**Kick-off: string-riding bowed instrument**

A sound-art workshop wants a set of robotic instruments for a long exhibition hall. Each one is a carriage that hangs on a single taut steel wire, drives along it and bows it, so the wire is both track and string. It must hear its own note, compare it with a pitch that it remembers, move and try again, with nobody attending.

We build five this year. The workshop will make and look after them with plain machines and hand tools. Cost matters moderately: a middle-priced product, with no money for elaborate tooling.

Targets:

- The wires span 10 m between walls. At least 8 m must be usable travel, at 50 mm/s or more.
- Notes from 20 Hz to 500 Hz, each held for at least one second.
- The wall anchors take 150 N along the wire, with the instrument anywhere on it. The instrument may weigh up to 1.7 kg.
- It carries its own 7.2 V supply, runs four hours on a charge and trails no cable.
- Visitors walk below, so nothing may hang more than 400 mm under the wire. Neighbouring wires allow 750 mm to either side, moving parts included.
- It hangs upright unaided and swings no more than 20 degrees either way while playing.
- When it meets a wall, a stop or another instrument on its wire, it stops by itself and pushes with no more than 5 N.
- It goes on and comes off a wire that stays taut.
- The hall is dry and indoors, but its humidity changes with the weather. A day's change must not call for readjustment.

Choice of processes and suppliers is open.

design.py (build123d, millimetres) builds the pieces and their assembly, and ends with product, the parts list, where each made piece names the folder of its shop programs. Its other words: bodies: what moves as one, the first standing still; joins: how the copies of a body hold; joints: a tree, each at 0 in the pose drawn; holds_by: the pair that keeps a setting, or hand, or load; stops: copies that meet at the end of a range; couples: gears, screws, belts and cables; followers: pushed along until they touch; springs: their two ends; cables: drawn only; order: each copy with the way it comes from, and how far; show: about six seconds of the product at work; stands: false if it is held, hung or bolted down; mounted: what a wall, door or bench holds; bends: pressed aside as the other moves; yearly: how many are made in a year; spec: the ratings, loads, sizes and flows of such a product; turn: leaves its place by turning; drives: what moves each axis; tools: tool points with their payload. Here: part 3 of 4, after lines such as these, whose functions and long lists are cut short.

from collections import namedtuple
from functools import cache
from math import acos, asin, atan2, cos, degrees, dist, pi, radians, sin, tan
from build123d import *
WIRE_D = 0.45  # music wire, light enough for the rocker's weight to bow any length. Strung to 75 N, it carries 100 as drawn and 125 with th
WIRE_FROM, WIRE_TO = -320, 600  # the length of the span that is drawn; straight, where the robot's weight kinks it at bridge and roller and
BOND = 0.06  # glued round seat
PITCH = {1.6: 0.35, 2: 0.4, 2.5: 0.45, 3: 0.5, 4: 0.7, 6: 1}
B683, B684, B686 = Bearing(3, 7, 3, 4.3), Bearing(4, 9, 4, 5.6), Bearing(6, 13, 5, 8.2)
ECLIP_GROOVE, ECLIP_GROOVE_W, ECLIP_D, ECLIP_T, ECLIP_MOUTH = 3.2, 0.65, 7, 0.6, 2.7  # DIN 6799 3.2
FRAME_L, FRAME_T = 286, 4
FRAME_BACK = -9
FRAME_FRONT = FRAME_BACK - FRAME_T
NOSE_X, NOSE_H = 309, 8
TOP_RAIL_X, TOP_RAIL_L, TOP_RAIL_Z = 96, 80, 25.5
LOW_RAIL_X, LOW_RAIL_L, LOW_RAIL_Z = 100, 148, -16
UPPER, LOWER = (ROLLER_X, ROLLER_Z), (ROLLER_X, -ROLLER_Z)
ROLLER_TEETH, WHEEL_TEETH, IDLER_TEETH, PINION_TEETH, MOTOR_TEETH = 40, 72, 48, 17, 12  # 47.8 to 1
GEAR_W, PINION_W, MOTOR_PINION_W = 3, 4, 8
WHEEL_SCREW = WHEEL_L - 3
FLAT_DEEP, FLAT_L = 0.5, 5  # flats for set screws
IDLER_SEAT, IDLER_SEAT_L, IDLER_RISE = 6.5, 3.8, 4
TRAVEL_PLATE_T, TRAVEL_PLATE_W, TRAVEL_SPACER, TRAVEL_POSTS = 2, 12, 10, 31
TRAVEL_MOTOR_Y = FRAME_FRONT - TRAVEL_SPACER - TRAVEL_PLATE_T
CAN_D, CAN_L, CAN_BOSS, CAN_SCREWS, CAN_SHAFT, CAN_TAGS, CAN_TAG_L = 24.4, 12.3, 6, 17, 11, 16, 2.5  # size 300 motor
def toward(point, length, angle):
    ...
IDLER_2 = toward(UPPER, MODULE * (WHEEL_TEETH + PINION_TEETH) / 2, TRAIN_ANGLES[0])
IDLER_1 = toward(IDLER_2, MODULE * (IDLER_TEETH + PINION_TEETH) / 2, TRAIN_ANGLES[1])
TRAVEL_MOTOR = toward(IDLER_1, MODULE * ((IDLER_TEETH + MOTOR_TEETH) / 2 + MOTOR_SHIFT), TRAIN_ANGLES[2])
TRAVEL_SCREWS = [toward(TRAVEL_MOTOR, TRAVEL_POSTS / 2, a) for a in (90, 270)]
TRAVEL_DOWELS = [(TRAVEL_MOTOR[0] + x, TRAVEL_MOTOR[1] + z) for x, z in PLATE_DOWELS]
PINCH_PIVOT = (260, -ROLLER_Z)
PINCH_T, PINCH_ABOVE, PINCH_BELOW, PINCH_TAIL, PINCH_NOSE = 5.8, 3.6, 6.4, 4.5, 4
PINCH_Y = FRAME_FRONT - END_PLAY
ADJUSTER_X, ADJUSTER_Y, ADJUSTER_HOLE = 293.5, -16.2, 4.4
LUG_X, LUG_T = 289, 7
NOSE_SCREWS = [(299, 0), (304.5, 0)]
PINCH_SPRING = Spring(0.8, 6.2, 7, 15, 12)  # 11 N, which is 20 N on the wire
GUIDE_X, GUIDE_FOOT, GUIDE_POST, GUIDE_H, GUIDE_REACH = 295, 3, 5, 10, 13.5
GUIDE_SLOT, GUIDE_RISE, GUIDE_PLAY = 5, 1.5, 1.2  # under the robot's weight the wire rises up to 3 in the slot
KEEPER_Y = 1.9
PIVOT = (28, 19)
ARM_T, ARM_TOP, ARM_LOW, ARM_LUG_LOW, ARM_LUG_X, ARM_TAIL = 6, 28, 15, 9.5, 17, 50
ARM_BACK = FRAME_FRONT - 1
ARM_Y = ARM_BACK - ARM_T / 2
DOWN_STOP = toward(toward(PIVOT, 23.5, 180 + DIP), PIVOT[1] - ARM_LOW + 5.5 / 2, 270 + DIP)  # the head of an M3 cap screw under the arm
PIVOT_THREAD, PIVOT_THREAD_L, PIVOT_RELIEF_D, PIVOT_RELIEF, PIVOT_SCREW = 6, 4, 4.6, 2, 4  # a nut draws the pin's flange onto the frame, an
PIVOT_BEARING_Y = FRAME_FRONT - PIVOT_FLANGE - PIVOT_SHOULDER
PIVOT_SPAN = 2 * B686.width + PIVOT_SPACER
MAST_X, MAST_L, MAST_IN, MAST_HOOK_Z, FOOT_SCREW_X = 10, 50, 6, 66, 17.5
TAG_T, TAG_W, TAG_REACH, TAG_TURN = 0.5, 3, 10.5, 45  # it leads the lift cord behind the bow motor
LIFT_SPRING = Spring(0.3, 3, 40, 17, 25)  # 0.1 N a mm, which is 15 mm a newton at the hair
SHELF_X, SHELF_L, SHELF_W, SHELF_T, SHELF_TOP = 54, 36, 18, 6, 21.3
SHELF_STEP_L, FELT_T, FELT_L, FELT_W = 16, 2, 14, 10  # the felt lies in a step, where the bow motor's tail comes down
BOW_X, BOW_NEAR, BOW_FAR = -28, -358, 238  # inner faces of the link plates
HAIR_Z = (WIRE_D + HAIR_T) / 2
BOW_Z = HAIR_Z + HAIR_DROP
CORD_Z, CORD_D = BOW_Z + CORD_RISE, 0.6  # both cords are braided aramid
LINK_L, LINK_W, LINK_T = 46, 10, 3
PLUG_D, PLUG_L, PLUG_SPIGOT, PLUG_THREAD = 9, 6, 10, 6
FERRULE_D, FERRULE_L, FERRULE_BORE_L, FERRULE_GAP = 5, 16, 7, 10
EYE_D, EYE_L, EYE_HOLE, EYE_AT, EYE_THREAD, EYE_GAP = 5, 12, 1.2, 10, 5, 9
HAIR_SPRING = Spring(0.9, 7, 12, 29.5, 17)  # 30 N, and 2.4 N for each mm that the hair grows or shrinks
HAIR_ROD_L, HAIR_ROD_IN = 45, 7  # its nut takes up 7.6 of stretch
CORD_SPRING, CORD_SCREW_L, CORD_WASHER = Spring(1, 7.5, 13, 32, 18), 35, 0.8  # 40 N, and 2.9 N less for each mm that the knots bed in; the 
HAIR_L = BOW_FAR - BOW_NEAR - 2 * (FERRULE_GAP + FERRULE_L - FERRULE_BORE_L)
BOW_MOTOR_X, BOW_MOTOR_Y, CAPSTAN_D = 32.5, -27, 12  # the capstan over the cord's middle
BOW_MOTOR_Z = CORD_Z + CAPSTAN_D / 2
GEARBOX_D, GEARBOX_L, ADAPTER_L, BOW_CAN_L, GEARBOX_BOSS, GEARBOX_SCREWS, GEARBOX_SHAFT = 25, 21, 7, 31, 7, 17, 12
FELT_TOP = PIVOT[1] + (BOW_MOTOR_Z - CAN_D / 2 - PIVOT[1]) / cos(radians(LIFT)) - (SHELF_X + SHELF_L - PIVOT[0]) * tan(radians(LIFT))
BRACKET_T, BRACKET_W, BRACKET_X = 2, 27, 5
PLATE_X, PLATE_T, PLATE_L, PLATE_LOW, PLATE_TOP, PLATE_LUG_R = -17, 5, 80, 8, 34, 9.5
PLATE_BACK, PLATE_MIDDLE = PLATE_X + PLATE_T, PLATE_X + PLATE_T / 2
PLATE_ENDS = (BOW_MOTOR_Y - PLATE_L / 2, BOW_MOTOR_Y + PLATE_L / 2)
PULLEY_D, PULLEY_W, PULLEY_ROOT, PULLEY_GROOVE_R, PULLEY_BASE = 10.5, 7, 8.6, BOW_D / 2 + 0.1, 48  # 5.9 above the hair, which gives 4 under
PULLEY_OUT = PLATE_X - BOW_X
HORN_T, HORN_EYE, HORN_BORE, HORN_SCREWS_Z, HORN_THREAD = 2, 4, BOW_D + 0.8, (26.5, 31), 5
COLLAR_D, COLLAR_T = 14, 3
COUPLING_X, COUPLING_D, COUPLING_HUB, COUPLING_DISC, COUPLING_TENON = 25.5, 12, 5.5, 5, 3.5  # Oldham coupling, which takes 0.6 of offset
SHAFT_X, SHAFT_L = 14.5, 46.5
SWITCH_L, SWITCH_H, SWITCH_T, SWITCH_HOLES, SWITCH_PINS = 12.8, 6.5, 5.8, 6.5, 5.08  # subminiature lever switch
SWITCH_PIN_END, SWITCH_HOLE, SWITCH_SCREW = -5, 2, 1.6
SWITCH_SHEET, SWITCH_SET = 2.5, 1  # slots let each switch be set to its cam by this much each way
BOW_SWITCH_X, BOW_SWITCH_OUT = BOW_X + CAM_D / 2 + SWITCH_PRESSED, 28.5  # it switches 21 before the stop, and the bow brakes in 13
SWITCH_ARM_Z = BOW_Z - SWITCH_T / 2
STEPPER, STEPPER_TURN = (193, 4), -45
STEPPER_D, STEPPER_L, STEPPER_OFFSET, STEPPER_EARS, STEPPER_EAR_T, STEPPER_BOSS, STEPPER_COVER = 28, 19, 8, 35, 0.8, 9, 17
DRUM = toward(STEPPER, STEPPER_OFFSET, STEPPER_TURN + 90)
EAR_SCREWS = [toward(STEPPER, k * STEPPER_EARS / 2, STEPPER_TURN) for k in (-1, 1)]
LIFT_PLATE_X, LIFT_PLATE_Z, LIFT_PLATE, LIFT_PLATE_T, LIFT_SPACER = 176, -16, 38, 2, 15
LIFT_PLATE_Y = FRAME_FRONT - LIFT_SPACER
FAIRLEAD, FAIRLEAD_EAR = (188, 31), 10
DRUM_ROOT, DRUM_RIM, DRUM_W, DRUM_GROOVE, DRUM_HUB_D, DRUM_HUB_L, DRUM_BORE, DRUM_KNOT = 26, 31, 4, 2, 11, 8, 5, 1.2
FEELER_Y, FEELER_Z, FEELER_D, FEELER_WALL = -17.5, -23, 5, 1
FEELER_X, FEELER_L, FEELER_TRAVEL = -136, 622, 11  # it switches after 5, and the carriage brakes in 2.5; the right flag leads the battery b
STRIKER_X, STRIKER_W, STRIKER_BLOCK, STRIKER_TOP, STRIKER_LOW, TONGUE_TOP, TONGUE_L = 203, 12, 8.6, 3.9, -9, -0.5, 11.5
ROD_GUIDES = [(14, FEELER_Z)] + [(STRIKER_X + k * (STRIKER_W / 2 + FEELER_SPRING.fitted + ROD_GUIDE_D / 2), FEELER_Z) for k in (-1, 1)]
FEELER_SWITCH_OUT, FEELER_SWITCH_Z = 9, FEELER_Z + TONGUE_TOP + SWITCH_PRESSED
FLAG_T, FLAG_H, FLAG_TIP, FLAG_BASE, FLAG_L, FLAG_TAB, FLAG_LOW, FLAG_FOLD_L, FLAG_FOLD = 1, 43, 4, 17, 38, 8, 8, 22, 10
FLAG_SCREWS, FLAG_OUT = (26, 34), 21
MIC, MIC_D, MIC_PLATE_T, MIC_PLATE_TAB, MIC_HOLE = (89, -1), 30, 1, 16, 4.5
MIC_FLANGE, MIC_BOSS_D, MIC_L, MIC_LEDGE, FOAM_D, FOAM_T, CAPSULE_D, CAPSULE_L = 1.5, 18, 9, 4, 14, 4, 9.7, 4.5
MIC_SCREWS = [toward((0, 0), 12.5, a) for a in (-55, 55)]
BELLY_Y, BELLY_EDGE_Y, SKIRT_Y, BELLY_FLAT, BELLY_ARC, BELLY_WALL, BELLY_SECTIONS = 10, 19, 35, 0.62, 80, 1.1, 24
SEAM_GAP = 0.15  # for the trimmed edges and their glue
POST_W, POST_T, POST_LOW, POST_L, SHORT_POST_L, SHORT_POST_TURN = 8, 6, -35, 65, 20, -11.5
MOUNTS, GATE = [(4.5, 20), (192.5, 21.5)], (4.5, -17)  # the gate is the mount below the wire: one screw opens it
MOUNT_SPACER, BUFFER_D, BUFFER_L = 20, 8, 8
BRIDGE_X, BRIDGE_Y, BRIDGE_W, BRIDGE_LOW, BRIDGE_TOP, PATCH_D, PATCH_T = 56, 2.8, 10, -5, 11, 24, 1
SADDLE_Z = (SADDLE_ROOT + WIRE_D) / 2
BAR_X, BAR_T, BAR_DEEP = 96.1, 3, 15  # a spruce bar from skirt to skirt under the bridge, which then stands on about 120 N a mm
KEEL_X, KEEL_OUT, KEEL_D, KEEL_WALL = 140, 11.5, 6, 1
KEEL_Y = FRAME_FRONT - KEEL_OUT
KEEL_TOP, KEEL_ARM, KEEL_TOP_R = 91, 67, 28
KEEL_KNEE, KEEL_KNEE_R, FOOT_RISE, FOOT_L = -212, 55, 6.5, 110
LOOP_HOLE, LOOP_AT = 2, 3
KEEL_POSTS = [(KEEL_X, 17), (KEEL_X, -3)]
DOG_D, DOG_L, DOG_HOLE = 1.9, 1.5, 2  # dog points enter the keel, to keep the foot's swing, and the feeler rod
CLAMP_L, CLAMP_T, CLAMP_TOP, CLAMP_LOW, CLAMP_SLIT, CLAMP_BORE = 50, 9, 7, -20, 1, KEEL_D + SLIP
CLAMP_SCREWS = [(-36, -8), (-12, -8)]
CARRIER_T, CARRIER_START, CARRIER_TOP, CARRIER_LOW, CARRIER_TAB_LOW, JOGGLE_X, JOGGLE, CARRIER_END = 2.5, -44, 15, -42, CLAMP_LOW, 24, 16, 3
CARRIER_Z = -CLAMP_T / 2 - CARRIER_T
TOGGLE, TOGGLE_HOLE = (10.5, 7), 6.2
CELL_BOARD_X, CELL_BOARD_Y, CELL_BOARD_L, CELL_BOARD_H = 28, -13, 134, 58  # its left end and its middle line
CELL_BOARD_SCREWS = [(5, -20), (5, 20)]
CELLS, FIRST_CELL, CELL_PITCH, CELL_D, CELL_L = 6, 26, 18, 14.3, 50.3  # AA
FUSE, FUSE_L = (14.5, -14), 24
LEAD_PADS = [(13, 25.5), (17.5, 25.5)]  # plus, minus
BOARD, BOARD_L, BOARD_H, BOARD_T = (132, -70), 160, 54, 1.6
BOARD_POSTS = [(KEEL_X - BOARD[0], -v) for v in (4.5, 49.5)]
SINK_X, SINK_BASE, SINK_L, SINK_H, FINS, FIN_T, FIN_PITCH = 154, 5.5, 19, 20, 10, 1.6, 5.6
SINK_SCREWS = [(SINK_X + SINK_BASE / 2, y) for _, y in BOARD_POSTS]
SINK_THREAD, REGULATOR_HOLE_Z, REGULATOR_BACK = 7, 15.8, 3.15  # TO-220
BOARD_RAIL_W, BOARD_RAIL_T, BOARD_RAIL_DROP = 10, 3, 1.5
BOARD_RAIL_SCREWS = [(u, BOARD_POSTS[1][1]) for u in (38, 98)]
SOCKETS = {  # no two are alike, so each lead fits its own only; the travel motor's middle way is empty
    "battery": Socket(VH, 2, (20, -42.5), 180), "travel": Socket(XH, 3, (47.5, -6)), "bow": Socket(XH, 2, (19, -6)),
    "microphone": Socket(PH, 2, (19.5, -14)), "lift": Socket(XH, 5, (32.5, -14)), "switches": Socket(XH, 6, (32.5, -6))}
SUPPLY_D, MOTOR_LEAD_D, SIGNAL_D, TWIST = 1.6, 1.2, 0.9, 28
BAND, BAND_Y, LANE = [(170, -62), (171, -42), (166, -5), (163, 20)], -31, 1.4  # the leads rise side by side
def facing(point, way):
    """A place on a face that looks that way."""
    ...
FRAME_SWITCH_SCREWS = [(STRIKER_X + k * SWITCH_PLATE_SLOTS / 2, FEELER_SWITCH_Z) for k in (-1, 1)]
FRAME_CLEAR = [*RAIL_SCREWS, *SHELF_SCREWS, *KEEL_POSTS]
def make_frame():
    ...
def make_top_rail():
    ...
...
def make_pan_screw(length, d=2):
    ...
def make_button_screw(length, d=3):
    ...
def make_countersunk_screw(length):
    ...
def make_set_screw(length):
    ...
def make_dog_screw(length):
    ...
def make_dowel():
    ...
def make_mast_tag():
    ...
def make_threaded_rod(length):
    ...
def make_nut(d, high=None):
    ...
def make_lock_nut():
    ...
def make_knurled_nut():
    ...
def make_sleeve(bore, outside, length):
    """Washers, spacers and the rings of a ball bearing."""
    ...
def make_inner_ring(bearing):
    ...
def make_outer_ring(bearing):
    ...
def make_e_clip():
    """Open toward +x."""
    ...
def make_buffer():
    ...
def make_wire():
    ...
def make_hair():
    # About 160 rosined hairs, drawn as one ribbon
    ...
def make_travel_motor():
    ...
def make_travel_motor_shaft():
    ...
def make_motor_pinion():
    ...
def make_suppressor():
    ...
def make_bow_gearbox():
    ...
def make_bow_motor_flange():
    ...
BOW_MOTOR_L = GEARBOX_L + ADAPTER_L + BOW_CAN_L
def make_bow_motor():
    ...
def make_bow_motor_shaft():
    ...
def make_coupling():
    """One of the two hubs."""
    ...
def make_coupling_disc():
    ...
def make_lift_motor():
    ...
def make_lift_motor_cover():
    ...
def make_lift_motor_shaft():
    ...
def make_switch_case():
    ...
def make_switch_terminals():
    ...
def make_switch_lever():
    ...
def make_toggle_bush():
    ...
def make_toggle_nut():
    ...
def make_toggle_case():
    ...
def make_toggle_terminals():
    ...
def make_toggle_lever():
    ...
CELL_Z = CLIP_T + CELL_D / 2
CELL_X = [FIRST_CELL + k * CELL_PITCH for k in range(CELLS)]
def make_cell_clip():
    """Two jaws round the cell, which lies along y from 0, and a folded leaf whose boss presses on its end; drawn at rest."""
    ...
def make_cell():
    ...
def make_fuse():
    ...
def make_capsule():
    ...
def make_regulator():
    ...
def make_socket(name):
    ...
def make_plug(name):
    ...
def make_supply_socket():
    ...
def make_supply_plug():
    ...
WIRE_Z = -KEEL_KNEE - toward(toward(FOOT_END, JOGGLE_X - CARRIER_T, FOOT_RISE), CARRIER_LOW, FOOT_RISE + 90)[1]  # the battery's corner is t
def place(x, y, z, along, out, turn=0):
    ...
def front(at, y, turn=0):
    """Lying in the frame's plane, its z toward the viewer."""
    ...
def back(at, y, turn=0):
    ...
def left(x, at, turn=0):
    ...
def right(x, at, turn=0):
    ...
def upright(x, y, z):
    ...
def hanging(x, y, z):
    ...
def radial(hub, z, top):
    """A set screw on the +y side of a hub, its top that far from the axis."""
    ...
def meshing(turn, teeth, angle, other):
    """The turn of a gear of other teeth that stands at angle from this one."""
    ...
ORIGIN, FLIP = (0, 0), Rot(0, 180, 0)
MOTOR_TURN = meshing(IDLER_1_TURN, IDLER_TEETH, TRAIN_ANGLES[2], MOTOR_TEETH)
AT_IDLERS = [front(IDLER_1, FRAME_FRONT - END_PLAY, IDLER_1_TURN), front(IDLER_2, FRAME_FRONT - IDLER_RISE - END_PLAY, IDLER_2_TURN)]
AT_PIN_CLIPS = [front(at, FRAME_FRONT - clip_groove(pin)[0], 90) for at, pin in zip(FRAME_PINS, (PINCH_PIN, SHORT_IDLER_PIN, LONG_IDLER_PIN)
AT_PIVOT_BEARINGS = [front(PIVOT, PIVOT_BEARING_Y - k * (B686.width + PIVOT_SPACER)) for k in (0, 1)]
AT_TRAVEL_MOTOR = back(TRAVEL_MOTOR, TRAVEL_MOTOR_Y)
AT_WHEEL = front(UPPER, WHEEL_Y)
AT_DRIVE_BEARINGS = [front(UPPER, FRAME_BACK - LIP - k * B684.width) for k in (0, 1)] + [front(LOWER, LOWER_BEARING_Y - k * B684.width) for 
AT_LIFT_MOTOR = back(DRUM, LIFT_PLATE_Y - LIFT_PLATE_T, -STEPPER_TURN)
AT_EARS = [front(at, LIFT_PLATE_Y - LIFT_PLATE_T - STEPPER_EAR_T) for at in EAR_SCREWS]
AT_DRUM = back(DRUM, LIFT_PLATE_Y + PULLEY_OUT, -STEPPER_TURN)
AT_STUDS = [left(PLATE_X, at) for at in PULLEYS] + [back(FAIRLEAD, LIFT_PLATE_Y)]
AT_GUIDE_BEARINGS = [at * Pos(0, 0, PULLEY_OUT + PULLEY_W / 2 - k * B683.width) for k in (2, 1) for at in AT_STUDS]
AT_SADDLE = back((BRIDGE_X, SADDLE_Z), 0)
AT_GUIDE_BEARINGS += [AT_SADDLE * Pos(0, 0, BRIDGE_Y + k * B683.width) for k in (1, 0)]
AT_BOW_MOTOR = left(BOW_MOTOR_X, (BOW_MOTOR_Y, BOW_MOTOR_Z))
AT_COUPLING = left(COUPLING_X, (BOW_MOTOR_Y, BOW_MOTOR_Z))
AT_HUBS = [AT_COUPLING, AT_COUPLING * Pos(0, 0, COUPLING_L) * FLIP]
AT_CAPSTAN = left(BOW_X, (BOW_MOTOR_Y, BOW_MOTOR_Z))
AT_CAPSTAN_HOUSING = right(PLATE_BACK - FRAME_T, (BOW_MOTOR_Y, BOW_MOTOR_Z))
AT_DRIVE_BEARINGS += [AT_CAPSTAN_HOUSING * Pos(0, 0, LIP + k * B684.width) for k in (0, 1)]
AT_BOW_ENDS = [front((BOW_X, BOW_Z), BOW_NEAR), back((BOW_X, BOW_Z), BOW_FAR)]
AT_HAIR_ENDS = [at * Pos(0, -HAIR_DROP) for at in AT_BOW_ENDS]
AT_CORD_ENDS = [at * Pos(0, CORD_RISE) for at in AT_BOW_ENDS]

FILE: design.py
AT_SWITCH_PLATE = back((STRIKER_X, FEELER_SWITCH_Z), FRAME_BACK)
AT_SWITCHES = [  # each cam comes from the lever's hinge
    place(BOW_SWITCH_X, PLATE_ENDS[0] - BOW_SWITCH_OUT, SWITCH_ARM_Z, (0, 1, 0), (0, 0, 1)),
    place(BOW_SWITCH_X, PLATE_ENDS[1] + BOW_SWITCH_OUT, SWITCH_ARM_Z + SWITCH_T, (0, -1, 0), (0, 0, -1)),
    place(STRIKER_X - FEELER_SWITCH_OUT, FRAME_BACK + SWITCH_SHEET + SWITCH_T, FEELER_SWITCH_Z, (-1, 0, 0), (0, -1, 0)),
    place(STRIKER_X + FEELER_SWITCH_OUT, FRAME_BACK + SWITCH_SHEET, FEELER_SWITCH_Z, (1, 0, 0), (0, 1, 0))]
BOW_SWITCH_SCREWS = [(BOW_SWITCH_X, end + k * y) for end, k in zip(PLATE_ENDS, (-1, 1)) for _, y in SWITCH_ARM_HOLES]
AT_POST_WASHERS = [back(at, BELLY_EDGE_Y + POST_T) for at in (*MOUNTS, GATE)]
AT_FLAGS = [
    place(FEELER_X - FLAG_OUT, FEELER_Y - FEELER_D / 2, FEELER_Z, (1, 0, 0), (0, -1, 0)),
    place(FEELER_X + FEELER_L + FLAG_OUT, FEELER_Y, FEELER_Z + FEELER_D / 2, (-1, 0, 0), (0, 0, 1))]
AT_MIC = front(MIC, FRAME_FRONT - MIC_PLATE_T)
AT_BOARD = front(BOARD, FRAME_FRONT + BOARD_T)
AT_SINK = AT_BOARD * Pos(SINK_X, -BOARD_H / 2, BOARD_T)
AT_KEEL_POSTS = [front(at, FRAME_FRONT) for at in KEEL_POSTS] + [AT_BOARD * Pos(*at, BOARD_T) for at in BOARD_POSTS]
AT_SOCKET = {name: AT_BOARD * Pos(*socket.at, BOARD_T) * Rot(0, 0, socket.turn) for name, socket in SOCKETS.items()}
AT_KEEL = upright(KEEL_X, KEEL_Y, 0)
AT_FOOT = AT_KEEL * Location(FOOT_PLANE) * Pos(*FOOT_END) * Rot(0, 0, FOOT_RISE)
AT_CARRIER = AT_FOOT * Pos(0, 0, CARRIER_Z)
AT_CELL_BOARD = AT_CARRIER * Pos(CELL_BOARD_X, CELL_BOARD_Y, CARRIER_T - JOGGLE)
AT_CELLS = AT_CELL_BOARD * Pos(0, 0, BOARD_T)
AT_TOGGLE = AT_CARRIER * Pos(*TOGGLE) * Rot(0, 0, -90)
MAST_TOP = ARM_TOP - MAST_IN + MAST_L
HOOK_X, HOOK_Y = toward((MAST_X, ARM_Y), TAG_REACH, TAG_TURN)
LIFT_HOOK = (HOOK_X, MAST_HOOK_Z + TAG_T / 2)
LIFT_LINE = degrees(atan2(FAIRLEAD[1] + PULLEY_ROOT / 2 - MAST_HOOK_Z, FAIRLEAD[0] - HOOK_X))
AT_LIFT_SPRING = facing((HOOK_X, HOOK_Y, WIRE_Z + LIFT_HOOK[1]), (FAIRLEAD[0] - HOOK_X, ARM_Y - HOOK_Y, FAIRLEAD[1] + PULLEY_ROOT / 2 - MAST_HOOK_Z)) * Pos(0, 0, TAG_W / 2)
HAIR_SEAT, CORD_SEAT = LINK_T + HAIR_SPRING.fitted, LINK_T + CORD_SPRING.fitted
PINCH_SEAT = NOSE_H / 2 + PINCH_SPRING.fitted

if __name__ == "__main__":
    idler_pinion, idler_gear, roller_gear, stud, pulley, horn = make_idler_pinion(), make_idler_gear(), make_roller_gear(), make_roller_stud(), make_guide_roller(), make_guide_horn()
    plug, link, ferrule, eye, collar, cam, flag = make_bow_plug(), make_link_plate(), make_ferrule(), make_cord_eye(), make_stop_collar(), make_switch_cam(), make_flag()
    case, terminals, lever, rod_guide, feeler_spring, e_clip = make_switch_case(), make_switch_terminals(), make_switch_lever(), make_rod_guide(), make_feeler_spring(), make_e_clip()
    housing, hub, switch_arm, keel_post, buffer, cell, clip = make_bearing_housing(), make_coupling(), make_switch_arm(), make_keel_post(), make_buffer(), make_cell(), make_cell_clip()
    assembly = Compound(children=[
        right(WIRE_FROM, ORIGIN) * make_wire(),  # Wire-1
        front(ORIGIN, FRAME_BACK) * make_frame(),  # Frame-1
        front((TOP_RAIL_X, TOP_RAIL_Z), FRAME_FRONT) * make_top_rail(),  # Top rail-1
        front((LOW_RAIL_X, LOW_RAIL_Z), FRAME_FRONT) * make_low_rail(),  # Low rail-1
        front((SHELF_X, SHELF_TOP - SHELF_T / 2), FRAME_FRONT) * make_shelf(),  # Shelf-1

        upright(SHELF_X + SHELF_L - FELT_L / 2, FRAME_FRONT - SHELF_W + FELT_W / 2, FELT_TOP - FELT_T) * make_felt_pad(),  # Felt pad-1
        *[back(at, FRAME_BACK) * make_button_screw(10) for at in FRAME_CLEAR],  # Frame screw
        front(DOWN_STOP, FRAME_FRONT) * make_cap_screw(3, 4),  # Down stop-1

        *[at * housing for at in (front(UPPER, FRAME_BACK), AT_CAPSTAN_HOUSING)],  # Bearing housing
        *[at * make_inner_ring(B684) for at in AT_DRIVE_BEARINGS],  # Drive bearing inner
        *[at * make_outer_ring(B684) for at in AT_DRIVE_BEARINGS],  # Drive bearing outer
        front(UPPER, 0) * make_upper_roller(),  # Upper roller-1
        front(LOWER, 0) * make_lower_roller(),  # Lower roller-1
        front(UPPER, -GEAR_OUT) * roller_gear,  # Roller gear-1
        front(LOWER, -GEAR_OUT, meshing(0, ROLLER_TEETH, 270, ROLLER_TEETH)) * roller_gear,  # Roller gear-2
        AT_WHEEL * make_wheel(),  # Wheel-1
        radial(AT_WHEEL, WHEEL_SCREW, B684.bore / 2 - FLAT_DEEP + 6) * make_set_screw(6),  # Wheel set screw-1
        *[at * idler_pinion for at in AT_IDLERS],  # Idler pinion
        *[at * Pos(0, 0, IDLER_SEAT_L - GEAR_W) * idler_gear for at in AT_IDLERS],  # Idler gear
        front(IDLER_1, FRAME_FRONT) * make_short_idler_pin(),  # Short idler pin-1
        front(IDLER_2, FRAME_FRONT) * make_long_idler_pin(),  # Long idler pin-1
        front(PINCH_PIVOT, FRAME_FRONT) * make_pinch_pin(),  # Pinch pin-1
        *[at * e_clip for at in AT_PIN_CLIPS],  # Pin clip
        front(PINCH_PIVOT, PINCH_Y) * make_pinch_arm(),  # Pinch arm-1
        front(LOWER, LOWER_BEARING_Y) * make_pinch_stud(),  # Pinch stud-1
        front((LUG_X, 0), FRAME_FRONT) * make_spring_lug(),  # Spring lug-1
        upright(ADJUSTER_X, ADJUSTER_Y, NOSE_H / 2) * make_pinch_spring(),  # Pinch spring-1
        upright(ADJUSTER_X, ADJUSTER_Y, PINCH_SEAT) * make_sleeve(3.2, 7, 0.5),  # Pinch washer-1
        upright(ADJUSTER_X, ADJUSTER_Y, PINCH_SEAT + 0.5) * make_cap_screw(3, 35),  # Pinch screw-1
        hanging(ADJUSTER_X, ADJUSTER_Y, PINCH_PIVOT[1] - PINCH_BELOW) * make_nut(3, 1.5),  # Pinch lock nut-1
        upright(GUIDE_X, FRAME_BACK, GUIDE_RISE - GUIDE_H / 2) * make_wire_guide(),  # Wire guide-1
        *[back(at, FRAME_BACK + GUIDE_FOOT) * make_cap_screw(2.5, 12) for at in NOSE_SCREWS],  # Nose screw
        upright(NOSE_X + GUIDE_POST / 2, KEEPER_Y, GUIDE_RISE + GUIDE_H / 2) * make_pan_screw(10),  # Keeper-1
        front(TRAVEL_MOTOR, FRAME_FRONT - TRAVEL_SPACER) * make_travel_plate(),  # Travel plate-1
        *[front(at, FRAME_FRONT) * make_sleeve(3.2, 6, TRAVEL_SPACER) for at in TRAVEL_SCREWS],  # Travel spacer
        *[front(at, FRAME_BACK) * make_dowel() for at in TRAVEL_DOWELS],  # Travel dowel
        *[front(at, TRAVEL_MOTOR_Y) * make_cap_screw(3, 16) for at in TRAVEL_SCREWS],  # Travel plate screw
        AT_TRAVEL_MOTOR * make_travel_motor(),  # Travel motor-1
        AT_TRAVEL_MOTOR * make_travel_motor_shaft(),  # Travel motor shaft-1
        *[AT_TRAVEL_MOTOR * Pos(0, k * CAN_SCREWS / 2, TRAVEL_PLATE_T) * make_pan_screw(4) for k in (-1, 1)],  # Travel motor screw
        front(TRAVEL_MOTOR, FRAME_FRONT - 1, MOTOR_TURN) * make_motor_pinion(),  # Motor pinion-1
        front(TRAVEL_MOTOR, TRAVEL_MOTOR_Y - CAN_L) * make_suppressor(),  # Suppressor-1

        front(ORIGIN, LIFT_PLATE_Y) * make_lift_plate(),  # Lift plate-1
        *[front(at, FRAME_FRONT) * make_sleeve(3.2, 6, LIFT_SPACER) for at in EAR_SCREWS],  # Lift spacer
        *[at * make_sleeve(3.2, 7, 0.5) for at in AT_EARS],  # Lift motor washer
        *[at * Pos(0, 0, 0.5) * make_cap_screw(3, 25) for at in AT_EARS],  # Lift motor screw
        *[back(at, FRAME_BACK) * make_nut(3) for at in EAR_SCREWS],  # Lift motor nut
        AT_LIFT_MOTOR * make_lift_motor(),  # Lift motor-1
        AT_LIFT_MOTOR * make_lift_motor_cover(),  # Lift motor cover-1
        AT_LIFT_MOTOR * make_lift_motor_shaft(),  # Lift motor shaft-1
        AT_DRUM * make_lift_drum(),  # Lift drum-1
        radial(AT_DRUM, DRUM_SCREW, 1.5 + 4) * make_set_screw(4),  # Drum set screw-1

        front(ORIGIN, ARM_BACK) * make_rocker_arm(),  # Rocker arm-1
        front(PIVOT, ARM_BACK) * make_rocker_bush(),  # Rocker bush-1
        front(PIVOT, FRAME_FRONT) * make_rocker_pin(),  # Rocker pin-1
        back(PIVOT, FRAME_BACK) * make_nut(PIVOT_THREAD, 3),  # Pin nut-1
        *[at * make_inner_ring(B686) for at in AT_PIVOT_BEARINGS],  # Rocker bearing inner
        *[at * make_outer_ring(B686) for at in AT_PIVOT_BEARINGS],  # Rocker bearing outer
        front(PIVOT, PIVOT_BEARING_Y - B686.width) * make_bearing_spacer(),  # Bearing spacer-1
        front(PIVOT, PIVOT_BEARING_Y - PIVOT_SPAN) * make_button_screw(6, PIVOT_SCREW),  # Rocker screw-1
        right(PLATE_X, ORIGIN) * make_guide_plate(),  # Guide plate-1
        *[left(PLATE_X, at) * make_cap_screw(2.5, 10) for at in PLATE_ARM_SCREWS],  # Arm screw
        front(ORIGIN, PLATE_ENDS[0]) * horn,  # Guide horn-1
        front(ORIGIN, PLATE_ENDS[1] + HORN_T) * horn,  # Guide horn-2
        *[front((BOW_X, CORD_Z), y) * make_sleeve(2, HORN_EYE, HORN_T) for y in (PLATE_ENDS[0], PLATE_ENDS[1] + HORN_T)],  # Cord guide
        *[front((BOW_X, BOW_Z), y) * collar for y in (PLATE_ENDS[0] - HORN_T, PLATE_ENDS[1] + HORN_T + COLLAR_T)],  # Stop collar
        *[front(at, PLATE_ENDS[0] - HORN_T) * make_pan_screw(6) for at in HORN_SCREWS],  # Horn screw
        *[back(at, PLATE_ENDS[1] + HORN_T) * make_pan_screw(6) for at in HORN_SCREWS],  # Horn screw
        *[at * stud for at in AT_STUDS],  # Roller stud
        *[at * Pos(0, 0, PULLEY_OUT) * pulley for at in AT_STUDS],  # Guide roller
        *[at * make_inner_ring(B683) for at in AT_GUIDE_BEARINGS],  # Guide bearing inner
        *[at * make_outer_ring(B683) for at in AT_GUIDE_BEARINGS],  # Guide bearing outer
        *[at * Pos(0, 0, -PLATE_T) * FLIP * make_nut(3) for at in AT_STUDS[:4]],  # Stud nut
        AT_STUDS[4] * Pos(0, 0, -LIFT_PLATE_T) * FLIP * make_lock_nut(),  # Fairlead nut-1
        upright(BOW_MOTOR_X, BOW_MOTOR_Y, ARM_TOP) * make_motor_bracket(),  # Motor bracket-1
        upright(FOOT_SCREW_X, ARM_Y, ARM_TOP + BRACKET_T) * make_button_screw(8),  # Bracket screw-1
        upright(MAST_X, ARM_Y, MAST_TOP) * make_threaded_rod(MAST_L),  # Mast-1
        *[upright(MAST_X, ARM_Y, z) * make_nut(3) for z in (ARM_TOP + BRACKET_T, MAST_HOOK_Z - 2.4, MAST_HOOK_Z + TAG_T)],  # Mast nut
        upright(MAST_X, ARM_Y, MAST_HOOK_Z) * Rot(0, 0, TAG_TURN) * make_mast_tag(),  # Mast tag-1
        AT_LIFT_SPRING * make_lift_spring(),  # Lift spring-1
        AT_LIFT_SPRING * Pos(0, 0, LIFT_SPRING.fitted) * make_sleeve(1.6, 3, 0.7),  # Cord ring-1
        AT_BOW_MOTOR * make_bow_gearbox(),  # Bow gearbox-1
        AT_BOW_MOTOR * make_bow_motor_flange(),  # Bow motor flange-1
        AT_BOW_MOTOR * make_bow_motor(),  # Bow motor-1
        AT_BOW_MOTOR * make_bow_motor_shaft(),  # Bow motor shaft-1
        *[AT_BOW_MOTOR * Pos(k * GEARBOX_SCREWS / 2, 0, BRACKET_T) * make_button_screw(6) for k in (-1, 1)],  # Bow motor screw
        *[at * hub for at in AT_HUBS],  # Coupling
        AT_COUPLING * Pos(0, 0, COUPLING_HUB) * make_coupling_disc(),  # Coupling disc-1
        left(SHAFT_X, (BOW_MOTOR_Y, BOW_MOTOR_Z)) * make_capstan_shaft(),  # Capstan shaft-1
        AT_CAPSTAN * make_capstan(),  # Capstan-1
        *[radial(at, z, B684.bore / 2 - FLAT_DEEP + 3) * make_set_screw(3) for at, z in [*[(at, COUPLING_HUB / 2) for at in AT_HUBS], (AT_CAPSTAN, CAPSTAN_SCREW)]],  # Shaft set screw
        hanging(PLATE_MIDDLE, PLATE_ENDS[0], SWITCH_ARM_Z) * switch_arm,  # Switch arm-1
        upright(PLATE_MIDDLE, PLATE_ENDS[1], SWITCH_ARM_Z - SWITCH_SHEET) * switch_arm,  # Switch arm-2
        AT_SWITCH_PLATE * make_switch_plate(),  # Switch plate-1
        *[hanging(PLATE_MIDDLE, y, SWITCH_ARM_Z - SWITCH_SHEET) * make_pan_screw(6) for y in PLATE_SWITCH_SCREWS],  # Setting screw
        *[back(at, FRAME_BACK + SWITCH_SHEET) * make_pan_screw(6) for at in FRAME_SWITCH_SCREWS],  # Setting screw
        *[at * case for at in AT_SWITCHES],  # Switch case
        *[at * terminals for at in AT_SWITCHES],  # Switch terminals
        *[at * lever for at in AT_SWITCHES],  # Switch lever
        *[upright(*at, SWITCH_ARM_Z + SWITCH_T) * make_pan_screw(8, SWITCH_SCREW) for at in BOW_SWITCH_SCREWS],  # Switch screw
        *[AT_SWITCH_PLATE * Pos(*at, SWITCH_SHEET + SWITCH_T) * make_pan_screw(8, SWITCH_SCREW) for at in SWITCH_PLATE_HOLES],  # Switch screw

        back((BOW_X, BOW_Z), BOW_NEAR + PLUG_L) * make_bow_tube(),  # Bow tube-1
        *[at * plug for at in AT_BOW_ENDS],  # Bow plug
        *[at * link for at in AT_BOW_ENDS],  # Link plate
        *[at * Pos(0, 0, LINK_T) * make_button_screw(8) for at in AT_BOW_ENDS],  # Link screw
        *[at * cam for at in AT_BOW_ENDS],  # Switch cam
        back((BOW_X, HAIR_Z), (BOW_NEAR + BOW_FAR - HAIR_L) / 2) * make_hair(),  # Hair-1
        *[at * Pos(0, 0, -FERRULE_GAP) * FLIP * ferrule for at in AT_HAIR_ENDS],  # Ferrule
        AT_HAIR_ENDS[0] * Pos(0, 0, LINK_T) * make_button_screw(20),  # Hair screw-1
        AT_HAIR_ENDS[1] * Pos(0, 0, HAIR_ROD_L - HAIR_ROD_IN - FERRULE_GAP) * make_threaded_rod(HAIR_ROD_L),  # Hair tensioner-1
        AT_HAIR_ENDS[1] * Pos(0, 0, LINK_T) * make_hair_spring(),  # Hair spring-1
        AT_HAIR_ENDS[1] * Pos(0, 0, HAIR_SEAT) * make_sleeve(3.2, 7, 0.5),  # Hair washer-1
        AT_HAIR_ENDS[1] * Pos(0, 0, HAIR_SEAT + 0.5) * make_lock_nut(),  # Hair nut-1
        *[at * Pos(0, 0, -EYE_GAP) * eye for at in AT_CORD_ENDS],  # Cord eye
        AT_CORD_ENDS[0] * Pos(0, 0, 25 - EYE_GAP - EYE_THREAD + 1) * make_threaded_rod(25),  # Cord tensioner-1
        AT_CORD_ENDS[0] * Pos(0, 0, LINK_T) * make_knurled_nut(),  # Cord nut-1
        AT_CORD_ENDS[1] * Pos(0, 0, LINK_T) * make_cord_spring(),  # Cord spring-1
        AT_CORD_ENDS[1] * Pos(0, 0, CORD_SEAT) * make_sleeve(3.2, 9, CORD_WASHER),  # Cord washer-1
        AT_CORD_ENDS[1] * Pos(0, 0, CORD_SEAT + CORD_WASHER) * make_button_screw(CORD_SCREW_L),  # Cord screw-1
        *[at * FLIP * make_nut(3) for at in (AT_CORD_ENDS[0], AT_HAIR_ENDS[0])],  # Bow lock nut
        AT_CORD_ENDS[1] * Pos(0, 0, -EYE_GAP) * make_nut(3),  # Bow lock nut-3
        AT_HAIR_ENDS[1] * Pos(0, 0, -FERRULE_GAP) * make_nut(3),  # Bow lock nut-4

        upright(FEELER_X, FEELER_Y, FEELER_Z) * make_feeler_rod(),  # Feeler rod-1
        *[front(at, FRAME_FRONT) * rod_guide for at in ROD_GUIDES],  # Rod guide
        *[back(at, FRAME_BACK) * make_nut(3, 1.5) for at in ROD_GUIDES],  # Rod guide nut
        right(STRIKER_X - STRIKER_W / 2, (FEELER_Y, FEELER_Z)) * make_striker(),  # Striker-1
        hanging(STRIKER_X, FEELER_Y, FEELER_Z - FEELER_D / 2 - 8 + DOG_L) * make_dog_screw(8),  # Striker set screw-1
        left(STRIKER_X - STRIKER_W / 2, (FEELER_Y, FEELER_Z)) * feeler_spring,  # Feeler spring-1
        right(STRIKER_X + STRIKER_W / 2, (FEELER_Y, FEELER_Z)) * feeler_spring,  # Feeler spring-2
        *[at * flag for at in AT_FLAGS],  # Flag
        *[at * Pos(x, 0, FLAG_T) * make_pan_screw(8) for at in AT_FLAGS for x in FLAG_SCREWS],  # Flag screw
        *[at * Pos(x, 0, -FEELER_D) * FLIP * make_nut(2) for at in AT_FLAGS for x in FLAG_SCREWS],  # Flag nut

        front(MIC, FRAME_FRONT) * make_microphone_plate(),  # Microphone plate-1
        front(MIC, FRAME_BACK) * make_sleeve(3, MIC_HOLE - BOND, FRAME_T + MIC_PLATE_T),  # Grommet-1
        AT_MIC * make_microphone_cup(),  # Microphone cup-1
        AT_MIC * Pos(0, 0, MIC_LEDGE) * make_foam_ring(),  # Foam ring-1
        AT_MIC * Pos(0, 0, MIC_LEDGE) * make_capsule(),  # Microphone-1
        *[AT_MIC * Pos(*at, MIC_FLANGE) * make_pan_screw(6) for at in MIC_SCREWS],  # Microphone screw

        front(ORIGIN, SKIRT_Y) * make_belly(),  # Belly-1
        hanging(BAR_X, BELLY_Y + BELLY_WALL, SADDLE_Z + BAR_T / 2) * make_belly_bar(),  # Belly bar-1
        front(ORIGIN, SKIRT_Y + SEAM_GAP) * make_bowl(),  # Bowl-1
        front(ORIGIN, SKIRT_Y + SEAM_GAP) * make_seam_tape(),  # Seam tape-1
        front((MOUNTS[0][0], POST_LOW), BELLY_EDGE_Y + POST_T) * make_long_post(),  # Long post-1
        front(MOUNTS[1], BELLY_EDGE_Y + POST_T, SHORT_POST_TURN) * make_short_post(),  # Short post-1
        *[front(at, POST_Y, angle) * facing((POST_W / 2, 0, 0), (1, 0, 0)) * make_pan_screw(10) for at, angle in POST_PINS],  # Post side screw
        *[back(at, FRAME_BACK) * make_sleeve(3, 6, MOUNT_SPACER) for at in MOUNTS],  # Mount spacer
        *[front(at, FRAME_FRONT) * make_countersunk_screw(10) for at in MOUNTS],  # Mount screw
        *[back(at, FRAME_BACK + MOUNT_SPACER) * buffer for at in MOUNTS],  # Isolator
        back(GATE, FRAME_BACK) * buffer,  # Isolator-3
        back(GATE, FRAME_BACK + BUFFER_L) * make_sleeve(3.2, 6, MOUNT_SPACER),  # Gate spacer-1
        *[at * make_sleeve(3.2, 7, 0.5) for at in AT_POST_WASHERS],  # Post washer
        *[at * Pos(0, 0, 0.5) * make_cap_screw(3, 10) for at in AT_POST_WASHERS[:2]],  # Post screw
        AT_POST_WASHERS[2] * Pos(0, 0, 0.5) * make_cap_screw(3, 30),  # Gate screw-1
        front((BRIDGE_X, SADDLE_Z), BELLY_Y) * make_bridge_patch(),  # Bridge patch-1
        front((BRIDGE_X, SADDLE_Z), BELLY_Y - PATCH_T) * make_bridge(),  # Bridge-1
        AT_SADDLE * make_saddle(),  # Saddle-1

        AT_KEEL * make_keel(),  # Keel-1
        *[at * keel_post for at in AT_KEEL_POSTS],  # Keel post
        AT_KEEL_POSTS[0] * Pos(0, 0, KEEL_OUT + KEEL_D / 2 + 6 - DOG_L) * make_dog_screw(6),  # Keel dog screw-1
        *[at * Pos(0, 0, KEEL_OUT + KEEL_D / 2 + 5) * make_set_screw(5) for at in AT_KEEL_POSTS[1:]],  # Keel set screw
        AT_BOARD * make_board(),  # Board-1
        AT_BOARD * Pos(0, BOARD_POSTS[1][1], -BOARD_RAIL_T) * make_board_rail(),  # Board rail-1
        AT_BOARD * Pos(*BOARD_POSTS[0]) * FLIP * make_button_screw(6),  # Upper board screw-1
        AT_BOARD * Pos(*BOARD_POSTS[1], -BOARD_RAIL_T) * FLIP * make_button_screw(10),  # Lower board screw-1
        *[AT_BOARD * Pos(*at, BOARD_T) * make_cap_screw(2.5, 5) for at in BOARD_RAIL_SCREWS],  # Board rail screw
        AT_SINK * make_heat_sink(),  # Heat sink-1
        AT_BOARD * Pos(*SINK_SCREWS[0]) * FLIP * make_cap_screw(2.5, 6),  # Upper sink screw-1
        AT_BOARD * Pos(*SINK_SCREWS[1], -BOARD_RAIL_T) * FLIP * make_cap_screw(2.5, 10),  # Lower sink screw-1
        AT_SINK * make_regulator(),  # Regulator-1
        AT_SINK * facing((-1.3, 0, REGULATOR_HOLE_Z), (-1, 0, 0)) * make_button_screw(6),  # Regulator screw-1
        AT_SOCKET["battery"] * make_supply_socket(),  # Supply socket-1
        AT_SOCKET["battery"] * make_supply_plug(),  # Supply plug-1
        AT_SOCKET["microphone"] * make_socket("microphone"),  # Signal socket-1
        AT_SOCKET["microphone"] * make_plug("microphone"),  # Signal plug-1
        AT_SOCKET["bow"] * make_socket("bow"),  # Two-way socket-1
        AT_SOCKET["bow"] * make_plug("bow"),  # Two-way plug-1
        AT_SOCKET["travel"] * make_socket("travel"),  # Three-way socket-1
        AT_SOCKET["travel"] * make_plug("travel"),  # Three-way plug-1
        AT_SOCKET["lift"] * make_socket("lift"),  # Five-way socket-1
        AT_SOCKET["lift"] * make_plug("lift"),  # Five-way plug-1
        AT_SOCKET["switches"] * make_socket("switches"),  # Six-way socket-1
        AT_SOCKET["switches"] * make_plug("switches"),  # Six-way plug-1

        AT_FOOT * make_battery_clamp(),  # Battery clamp-1
        AT_CARRIER * make_battery_carrier(),  # Battery carrier-1
        *[AT_FOOT * Pos(*at, CLAMP_T / 2) * make_cap_screw(3, 20) for at in CLAMP_SCREWS],  # Clamp screw
        *[AT_CARRIER * Pos(*at) * FLIP * make_lock_nut() for at in CLAMP_SCREWS],  # Clamp nut
        AT_CELL_BOARD * make_cell_board(),  # Cell board-1
        *[AT_CELLS * Pos(*at) * make_button_screw(8) for at in CELL_BOARD_SCREWS],  # Cell board screw
        *[AT_CELL_BOARD * Pos(*at, -CARRIER_T) * FLIP * make_nut(3) for at in CELL_BOARD_SCREWS],  # Cell board nut
        *[AT_CELLS * Pos(x, 0) * Rot(0, 0, turn) * Pos(0, -CELL_L / 2) * clip for turn in (0, 180) for x in CELL_X],  # Cell clip
        *[AT_CELLS * facing((x, -CELL_L / 2, CELL_Z), (0, 1, 0)) * cell for x in CELL_X],  # Cell
        AT_CELLS * Pos(*FUSE) * make_fuse(),  # Fuse-1
        AT_TOGGLE * make_toggle_bush(),  # Main switch-1
        AT_TOGGLE * make_toggle_case(),  # Main switch case-1
        AT_TOGGLE * make_toggle_terminals(),  # Main switch terminals-1
        AT_TOGGLE * make_toggle_lever(),  # Main switch lever-1
        AT_TOGGLE * Pos(0, 0, CARRIER_T) * make_toggle_nut(),  # Main switch nut-1
    ])


# Cables

def point(at, *local):
    """A point of a placed piece, counted from the wire."""
    return tuple((at * Pos(*local)).position - Vector(0, 0, WIRE_Z))


def on(body, *points):
    return [[body, [round(v, 2) for v in (x, y, WIRE_Z + z)]] for x, y, z in points]


def shifted(points, by):
    return [tuple(Vector(p) + Vector(by)) for p in points]


def cable(d, colour, *runs):
    return {"d": d, "finish": colour, "through": sum(runs, [])}

def pin(socket, k):
    """Out of the k-th cavity of a plug."""
    series, ways, *_ = SOCKETS[socket]
    return [point(AT_SOCKET[socket], (k - (ways - 1) / 2) * series.pitch, 0, z) for z in (series.top, series.top + 2)]


def band(lane, layer):
    """Side by side from the board up to the top rail."""
    return [(x + (lane - 2.5) * LANE, BAND_Y + layer * LANE, z) for x, z in BAND]


def round_about(centre, radius, start, end):
    steps = round(abs(end - start) / 30)
    return [toward(centre, radius, start + (end - start) * k / steps) for k in range(steps + 1)]


def twisted(points, phase):
    path = Spline(*points)
    count = round(4 * path.length / TWIST)
    across = lambda u: Vector(0, 1, 0).cross(path % u).normalized()
    return [tuple(path @ (k / count) + (across(k / count) * cos(a := phase + k * pi / 2) + (path % (k / count)).cross(across(k / count)) * sin(a)) * SUPPLY_D * 0.55) for k in range(count + 1)]


def switch_tag(switch, k):
    """Onto the common (k = 0) or the normally closed terminal."""
    return [point(AT_SWITCHES[switch], (2 * k - 1) * SWITCH_PINS, y, SWITCH_T / 2) for y in (SWITCH_PIN_END - 2, SWITCH_PIN_END)]


def along_arm(switch, k, layer=0):
    """From behind the guide plate, between its nuts and along a switch arm, to a bow switch."""
    side, end = 2 * switch - 1, PLATE_ENDS[switch]
    run = [(-7, end - 14 * side, 21), (-8.5, end + 3 * side, 20), (-11.5, end + 11 * side, 18.6), (-10, end + 17 * side, 19.2)]
    past = [(-7, end + 27 * side, 20.2)] * (1 - k)
    return [*shifted(run + past, (1 - k, 0, layer)), *switch_tag(switch, k)]


def bow_switch_leads():
    """A common, which is linked on to the second switch, and one lead from each."""
    leads = [cable(SIGNAL_D, "#d8c3a0 plastic", on("rocker", *along_arm(0, 0, 1)[::-1], (-5, -30, 27), (-5, -22, 30), (-5, -13, 30), *along_arm(1, 0)))]
    for lane, (switch, k) in enumerate([(0, 0), (0, 1), (1, 1)]):
        over_frame = shifted([(158, -26, 30), (150, -18, 31), (120, -15, 31), (100, -12, 31.5), (60, -11.5, 31.5), (25, -11.5, 31.5)], (0, lane % 2 - 0.5, lane // 2))
        to_plate = [(4, -11, 33.5), (-3.5, -10, 31)] if switch else shifted([(3, -12, 33), (-2, -18, 32), (-3, -30, 28), (-5, -42, 22.5)], (-k, k, 0))
        leads.append(cable(SIGNAL_D, "#d8c3a0 plastic", on("carriage", *pin("switches", lane), *band(lane + 1, 0), *over_frame), on("rocker", *to_plate, *along_arm(switch, k))))
    return leads


def feeler_switch_leads():
    y = FRAME_BACK + SWITCH_SHEET + SWITCH_T / 2
    leads = [cable(SIGNAL_D, "black plastic", on("carriage", *switch_tag(2, 0)[::-1], (STRIKER_X, y, -8), *switch_tag(3, 0)))]
    for cavity, switch, k in ((3, 2, 1), (4, 3, 1), (5, 2, 0)):
        behind = [(169, -26, -62), (171, -24, -44), (173, -15, -32), (174, -6, -28), (174, y, -18), (178, y, -9)]
        over_plate = [(185 + 8 * (1 - k), y, -7.5)] if switch == 2 else [(188, y, -6), (204, y, -6), (213, y, -7)]
        leads.append(cable(SIGNAL_D, "black plastic", on("carriage", *pin("switches", cavity), *shifted(behind + over_plate, (cavity - 4, 0, 4 - cavity)), *switch_tag(switch, k))))
    return leads


def microphone_lead(k):
    way = shifted([(150, -28, -72), (151, -28, -61), (160, -27, -56), (165, -24, -42), (165, -16, -33), (162, -6, -30), (150, -5, -21), (110, -5, -15), (94, -5.5, -5)], (0, 0, k))
    pad = [point(AT_MIC, (k - 0.5) * apart, 0, z) for apart, z in ((1, -MIC_PLATE_T - FRAME_T - 1), (1, 0), (2.54, MIC_LEDGE - 0.2))]
    return cable(SIGNAL_D, "white plastic", on("carriage", *pin("microphone", k), *way, *pad))


def bow_motor_lead(k):
    """Low behind the motor as far as the rocker's pivot, then over the gearbox, well under the lift cord."""
    over_frame = shifted([(156, -26, 32), (148, -19, 33.5), (120, -14, 33.5), (95, -11.5, 33.5), (70, -11.5, 33), (52, -11.5, 33)], (0, k * LANE, 0))
    climb = shifted([(44, -11.5, 37), (43, -13.5, 46), (46, -20, 54), (53, -27, 55.6)], (-k * LANE, 0, k * 0.3))
    loop = [(64, -29, 57.5), (78, -28, 57.5), (92, -24, 54), (99.5, -20, 47)] if k else [(66, -32, 55), (80, -34, 54), (92, -35.5, 52.5), (98.5, -35, 46.5)]
    tag = [point(AT_BOW_MOTOR, (0.5 - k) * CAN_TAGS, 0, -BOW_MOTOR_L - z) for z in (6, 3)]
    return cable(MOTOR_LEAD_D, ("#d8c3a0 plastic", "red plastic")[k], on("carriage", *pin("bow", k), *band(0, k), *over_frame), on("rocker", *climb, *loop, *tag))


def travel_motor_lead(k):
    arch = [(171, -39, 24), (184, -48, 23), (198, -49, 26.5), (206, -49, 32.5), (216, -49, 32), (226.5, -48, 24.5), (234.5, -47, 16)] if k else [(171, -41, 26), (184, -46, 27), (195, -46, 33), (203, -46, 38.5), (211.5, -46, 31), (216, -47, 17)]
    tag = [point(AT_TRAVEL_MOTOR, (0.5 - k) * (CAN_TAGS + MOTOR_LEAD_D), 0, -CAN_L - z) for z in (6, CAN_TAG_L)]
    return cable(MOTOR_LEAD_D, ("#d8c3a0 plastic", "red plastic")[k], on("carriage", *pin("travel", 2 * k), *band(5, k), *arch, *tag))


def lift_motor_lead(k):
    down = [(195, -34, 52), (198, -37, 42), (193, -39, 31), (183, -41, 23)] if k < 3 else [(188, -37, 50), (186, -40, 41), (183, -41, 31), (178, -41, 22)]
    loop = shifted([(168, -25, 30), (176, -25, 38), (180, -26, 50), (187, -30, 56), *down], (0, (k - 2) * LANE * 0.8, 0))
    beside = shifted([(175, -41, 17), (172, -41, 0), (173, -41, -11)], (0, (k - 2) * LANE, 0))
    cover = [point(AT_LIFT_MOTOR, 0, -STEPPER_OFFSET - STEPPER_COVER - y, -11 + (k - 2) * LANE) for y in (3, 0)]
    return cable(SIGNAL_D, ("white plastic", "green plastic", "white plastic", "yellow plastic", "red plastic")[k], on("carriage", *pin("lift", k), *band(k + 0.5, 2), *loop, *beside, *cover))


def supply_leads():
    along_keel = [(131.5, -26, -113), (129, -21, -132), (125, -22, -182), (139, -29, -229), (166, -28, -267), (194, -22, -283), (217, -15, -279), point(AT_FOOT, -74, 3, 6), point(AT_FOOT, -52, 11, 3)]
    pads = [[point(AT_CELLS, *at, z) for z in (0, 4)] for at in LEAD_PADS]
    toggle = [[point(AT_TOGGLE, x, 0, z) for z in (-13.9, -17)] for x in (-4.7, 0)]
    carrier = lambda *points: [point(AT_CARRIER, *p) for p in points]
    return [
        cable(SUPPLY_D, "red plastic", on("carriage", *pads[0], *carrier((36, 16, -5), (27, 18, -9), (18, 18, -17), (12.5, 14, -21)), *toggle[0][::-1])),
        cable(SUPPLY_D, "red plastic", on("carriage", *toggle[1], *carrier((2.5, 7, -21), (-10, 9, -12), (-28, 10, 4)), *twisted(along_keel, 0)[::-1], (137, -30, -107.5), (143, -35.5, -108), (150, -36.5, -110.5), *pin("battery", 0)[::-1])),
        cable(SUPPLY_D, "black plastic", on("carriage", *pads[1], *carrier((38, 18, -3), (22, 19, -2), (2, 16, -2), (-26, 11, 5)), *twisted(along_keel, pi)[::-1], (137, -32, -109.5), (141, -35.5, -111), (146.5, -36, -112), *pin("battery", 1)[::-1]))]


def bow_cord(end):
    """From one end of the bow through the horn's eye and round the capstan."""
    k = 2 * end - 1
    turn = round_about((BOW_MOTOR_Y, BOW_MOTOR_Z), CAPSTAN_D / 2, -90, -90 - 180 * k)
    wrap = [(BOW_X + k * CORD_D / 2 * (1 - n / (len(turn) - 1)), y, z) for n, (y, z) in enumerate(turn)]
    knot = [point(AT_CORD_ENDS[end], 0, y, -EYE_GAP - z) for y, z in ((EYE_D / 2, EYE_AT), (EYE_D / 2 + 0.6, EYE_L), (0, EYE_L + 3), (0, EYE_L + 6))]
    horn = (BOW_X, PLATE_ENDS[end] + k * HORN_T / 2, CORD_Z)
    return cable(CORD_D, "#3a3028 plastic", on(("bow", "cord end")[end], *knot), on("rocker", horn, *wrap[:-1]), on("capstan", wrap[-1]))


def lift_cord():
    """Tied to the ring on the spring's far hook, and on through the spring to the tag: that end goes slack while the hair presses, and taut to lift."""
    pulley, drum = (PULLEY_ROOT + CORD_D) / 2, (DRUM_ROOT + CORD_D) / 2
    leaves = degrees(atan2(DRUM[1] - FAIRLEAD[1], DRUM[0] - FAIRLEAD[0]) + acos((pulley - drum) / dist(DRUM, FAIRLEAD)))
    over, wound = [[(x, ARM_Y, z) for x, z in arc] for arc in (round_about(FAIRLEAD, pulley, 90 + LIFT_LINE, leaves), round_about(DRUM, drum, leaves, -180 + STEPPER_TURN))]
    return cable(CORD_D, "#8a8070 plastic", on("rocker", *[point(AT_LIFT_SPRING, 0, 0, z) for z in (0, LIFT_SPRING.fitted)]), on("fairlead", *over), on("lift drum", *wound))


def lacings():
    """Waxed thread ties the leads to the top bar, the switch arms and the keel, so that no solder joint takes a pull."""
    at_rail = [(149, y, z) for y, z in ((-8.4, 24), (-8.7, 18.6), (-13.3, 18.5), (-19.4, 22.2), (-19.7, 28.6), (-20.7, 33.4), (-19, 34.9), (-16.5, 34.6), (-8.7, 30.4))]
    at_rocker = [(52, y, z) for y, z in ((-8.4, 22), (-8.7, 14.6), (-13.3, 14.6), (-13.6, 22), (-13.5, 30), (-12.4, 33.9), (-9.5, 33.9), (-8.7, 30.4))]
    at_foot = [point(AT_FOOT, -74, y, z) for y, z in round_about(ORIGIN, KEEL_D / 2 + 0.4, 150, 340) + round_about((3, 6), SUPPLY_D + 0.5, -20, 150)]
    at_arms = [[(x, end + 11 * side, z) for x, z in ((-19.9, 14.9), (-9.1, 14.9), (-9.1, 18.6), (-10.2, 20.4), (-12, 19.4), (-19.9, 18.2))] for end, side in zip(PLATE_ENDS, (-1, 1))]
    return [cable(0.6, "black plastic", on(body, *loop, loop[0])) for body, loops in (("carriage", (at_rail, at_rocker, at_foot)), ("rocker", at_arms)) for loop in loops]


def hanging_loop():
    drop = [(0, -3), (-2.5, -12), (-4, -23), (1, -31), (9, -28), (9, -18), (3, -8), (0.5, -3.5)]
    return cable(1, "black plastic", on("carriage", *[(KEEL_X - KEEL_ARM + LOOP_AT + x, KEEL_Y, KEEL_TOP + z) for x, z in drop]))


# Entries of the product

def made(folder, material, finish, **more):
    return {"folder": folder, "material": material, "finish": finish, **more}


def unit(name, material, finish, grams, **more):
    return {"bought": name, "material": material, "finish": finish, "grams": grams, **more}


def thread(d, start, end, male=False, at=(0, 0), pitch=None):
    return {"male": male, "d": d, "pitch": pitch or PITCH[d], "from": [*at, start], "to": [*at, end]}


def dog_screw(length):
    return unit(f"set screw with dog point, ISO 4028 M3 x {length}", "steel", "blackened steel", round(length / 28, 1), threads=[thread(3, 0, DOG_L - length, True)])


def copies(name, first, last=None):
    return [f"{name}-{k}" for k in (range(first, last + 1) if last else range(1, first + 1))]


def single(*names):
    return [f"{name}-1" for name in names]


def hinge(name, on_body, at, axis, **more):
    return {"name": name, "type": "hinge", "on": on_body, "moves": name, "at": [at[0], at[1], WIRE_Z + at[2]], "axis": list(axis), **more}


def way(at, *local):
    return tuple((at * Pos(*local)).position - at.position)


def put(names, side=None, travel=40, **more):
    return {"put": [names] if isinstance(names, str) else names, **({"from": list(side), "travel": travel} if side else {}), **more}


def group(name, *steps):
    return {"group": name, "steps": list(steps)}


def bearing(kind, k):
    return [f"{kind} bearing inner-{k}", f"{kind} bearing outer-{k}"]


def switch(k):
    return [f"Switch {part}-{k}" for part in ("case", "terminals", "lever")]


FRONT, BACK, LEFT, RIGHT, ABOVE, BELOW = (0, -1, 0), (0, 1, 0), (-1, 0, 0), (1, 0, 0), (0, 0, 1), (0, 0, -1)
FOOT_FRONT, FOOT_BACK = way(AT_FOOT, 0, 0, 1), way(AT_FOOT, 0, 0, -1)
ALUMINIUM, SHEET, BRASS, SHEET_BRASS, ACETAL = "aluminium 6061-T6", "aluminium 5052-H32", "brass C360", "brass C260", "acetal (POM)"
BLACK, BRIGHT = "#17171a paint", "aluminium"
TRAVEL_UNIT = f"small brushed DC motor, size 300 with a shaft of 2 x {CAN_SHAFT}, 6 V, 5000 rpm"
BOW_UNIT = "gear motor 25 mm, 6 V, 500 rpm, 0.03 N m"
LIFT_UNIT = "small geared stepper 5 V, 1:64, can 28 mm, shaft 5 mm"
SWITCH_UNIT = "subminiature microswitch with lever, 13 x 6, 3 A, PCB"
TOGGLE_UNIT = "miniature toggle switch, M6 bush, single pole, 3 A"
COUPLING_UNIT = "Oldham coupling 12 x 16, bores 4, 0.2 N m"
TRAVEL_GEARS = 0.73
LIFT_RATIO = dist(PIVOT, LIFT_HOOK) * sin(atan2(LIFT_HOOK[1] - PIVOT[1], LIFT_HOOK[0] - PIVOT[0]) - radians(LIFT_LINE)) / ((DRUM_ROOT + CORD_D) / 2)
LIFT_TIME = 0.42  # seconds from a pressed hair to the felt
TRAVEL_RATIO = WHEEL_TEETH * IDLER_TEETH ** 2 / (PINION_TEETH ** 2 * MOTOR_TEETH)
CONNECTORS = ["Supply", "Signal", "Two-way", "Three-way", "Five-way", "Six-way"]
HEADERS, PLUGS = [[f"{kind} {half}-1" for kind in CONNECTORS] for half in ("socket", "plug")]
SWITCH_LEVERS = ["near bow switch", "far bow switch", "left feeler switch", "right feeler switch"]

product = {
    "name": "String-riding monochord",
    "yearly": 5,
    "pieces": {
        "Wire": unit(f"music wire {WIRE_D} mm", "spring steel", "steel", 1.15),
        "Frame": made("frame", ALUMINIUM, BLACK),
        "Top rail": made("top_rail", ALUMINIUM, BRIGHT),
        "Low rail": made("low_rail", ALUMINIUM, BRIGHT),
        "Shelf": made("shelf", ALUMINIUM, BRIGHT),
        "Felt pad": made("felt_pad", "felt", "#d9d2c0 felt"),
        "Frame screw": {"bought": "ISO7380 M3x10"},
        "Down stop": {"bought": "ISO4762 M3x4", "finish": "blackened steel"},

        "Bearing housing": made("bearing_housing", ALUMINIUM, BRIGHT),
        "Drive bearing inner": {"bought": "BEARING 684"},
        "Drive bearing outer": {"bought": "BEARING 684"},
        "Upper roller": made("upper_roller", "stainless steel 420", "steel"),
        "Lower roller": made("lower_roller", "stainless steel 420", "steel"),
        "Roller gear": made("roller_gear", BRASS, "brass"),
        "Wheel": made("wheel", BRASS, "brass"),
        "Wheel set screw": {"bought": "ISO4026 M3x6"},
        "Idler pinion": made("idler_pinion", BRASS, "brass"),
        "Idler gear": made("idler_gear", ACETAL, "black plastic"),
        "Short idler pin": made("short_idler_pin", "stainless steel 303", "steel"),
        "Long idler pin": made("long_idler_pin", "stainless steel 303", "steel"),
        "Pinch pin": made("pinch_pin", "stainless steel 303", "steel"),
        "Pin clip": {"bought": f"DIN6799 {ECLIP_GROOVE}"},
        "Pinch arm": made("pinch_arm", BRASS, "brass"),
        "Pinch stud": made("pinch_stud", "stainless steel 303", "steel"),
        "Spring lug": made("spring_lug", BRASS, "brass"),
        "Pinch spring": made("pinch_spring", "spring steel", "steel"),
        "Pinch washer": {"bought": "ISO7089 M3"},
        "Pinch screw": {"bought": "ISO4762 M3x35"},
        "Pinch lock nut": {"bought": "ISO4035 M3"},
        "Wire guide": made("wire_guide", ACETAL, "#eee8d8 plastic"),
        "Nose screw": {"bought": "ISO4762 M2.5x12"},
        "Keeper": {"bought": "ISO7045 M2x10"},
        "Travel plate": made("travel_plate", SHEET, BRIGHT),
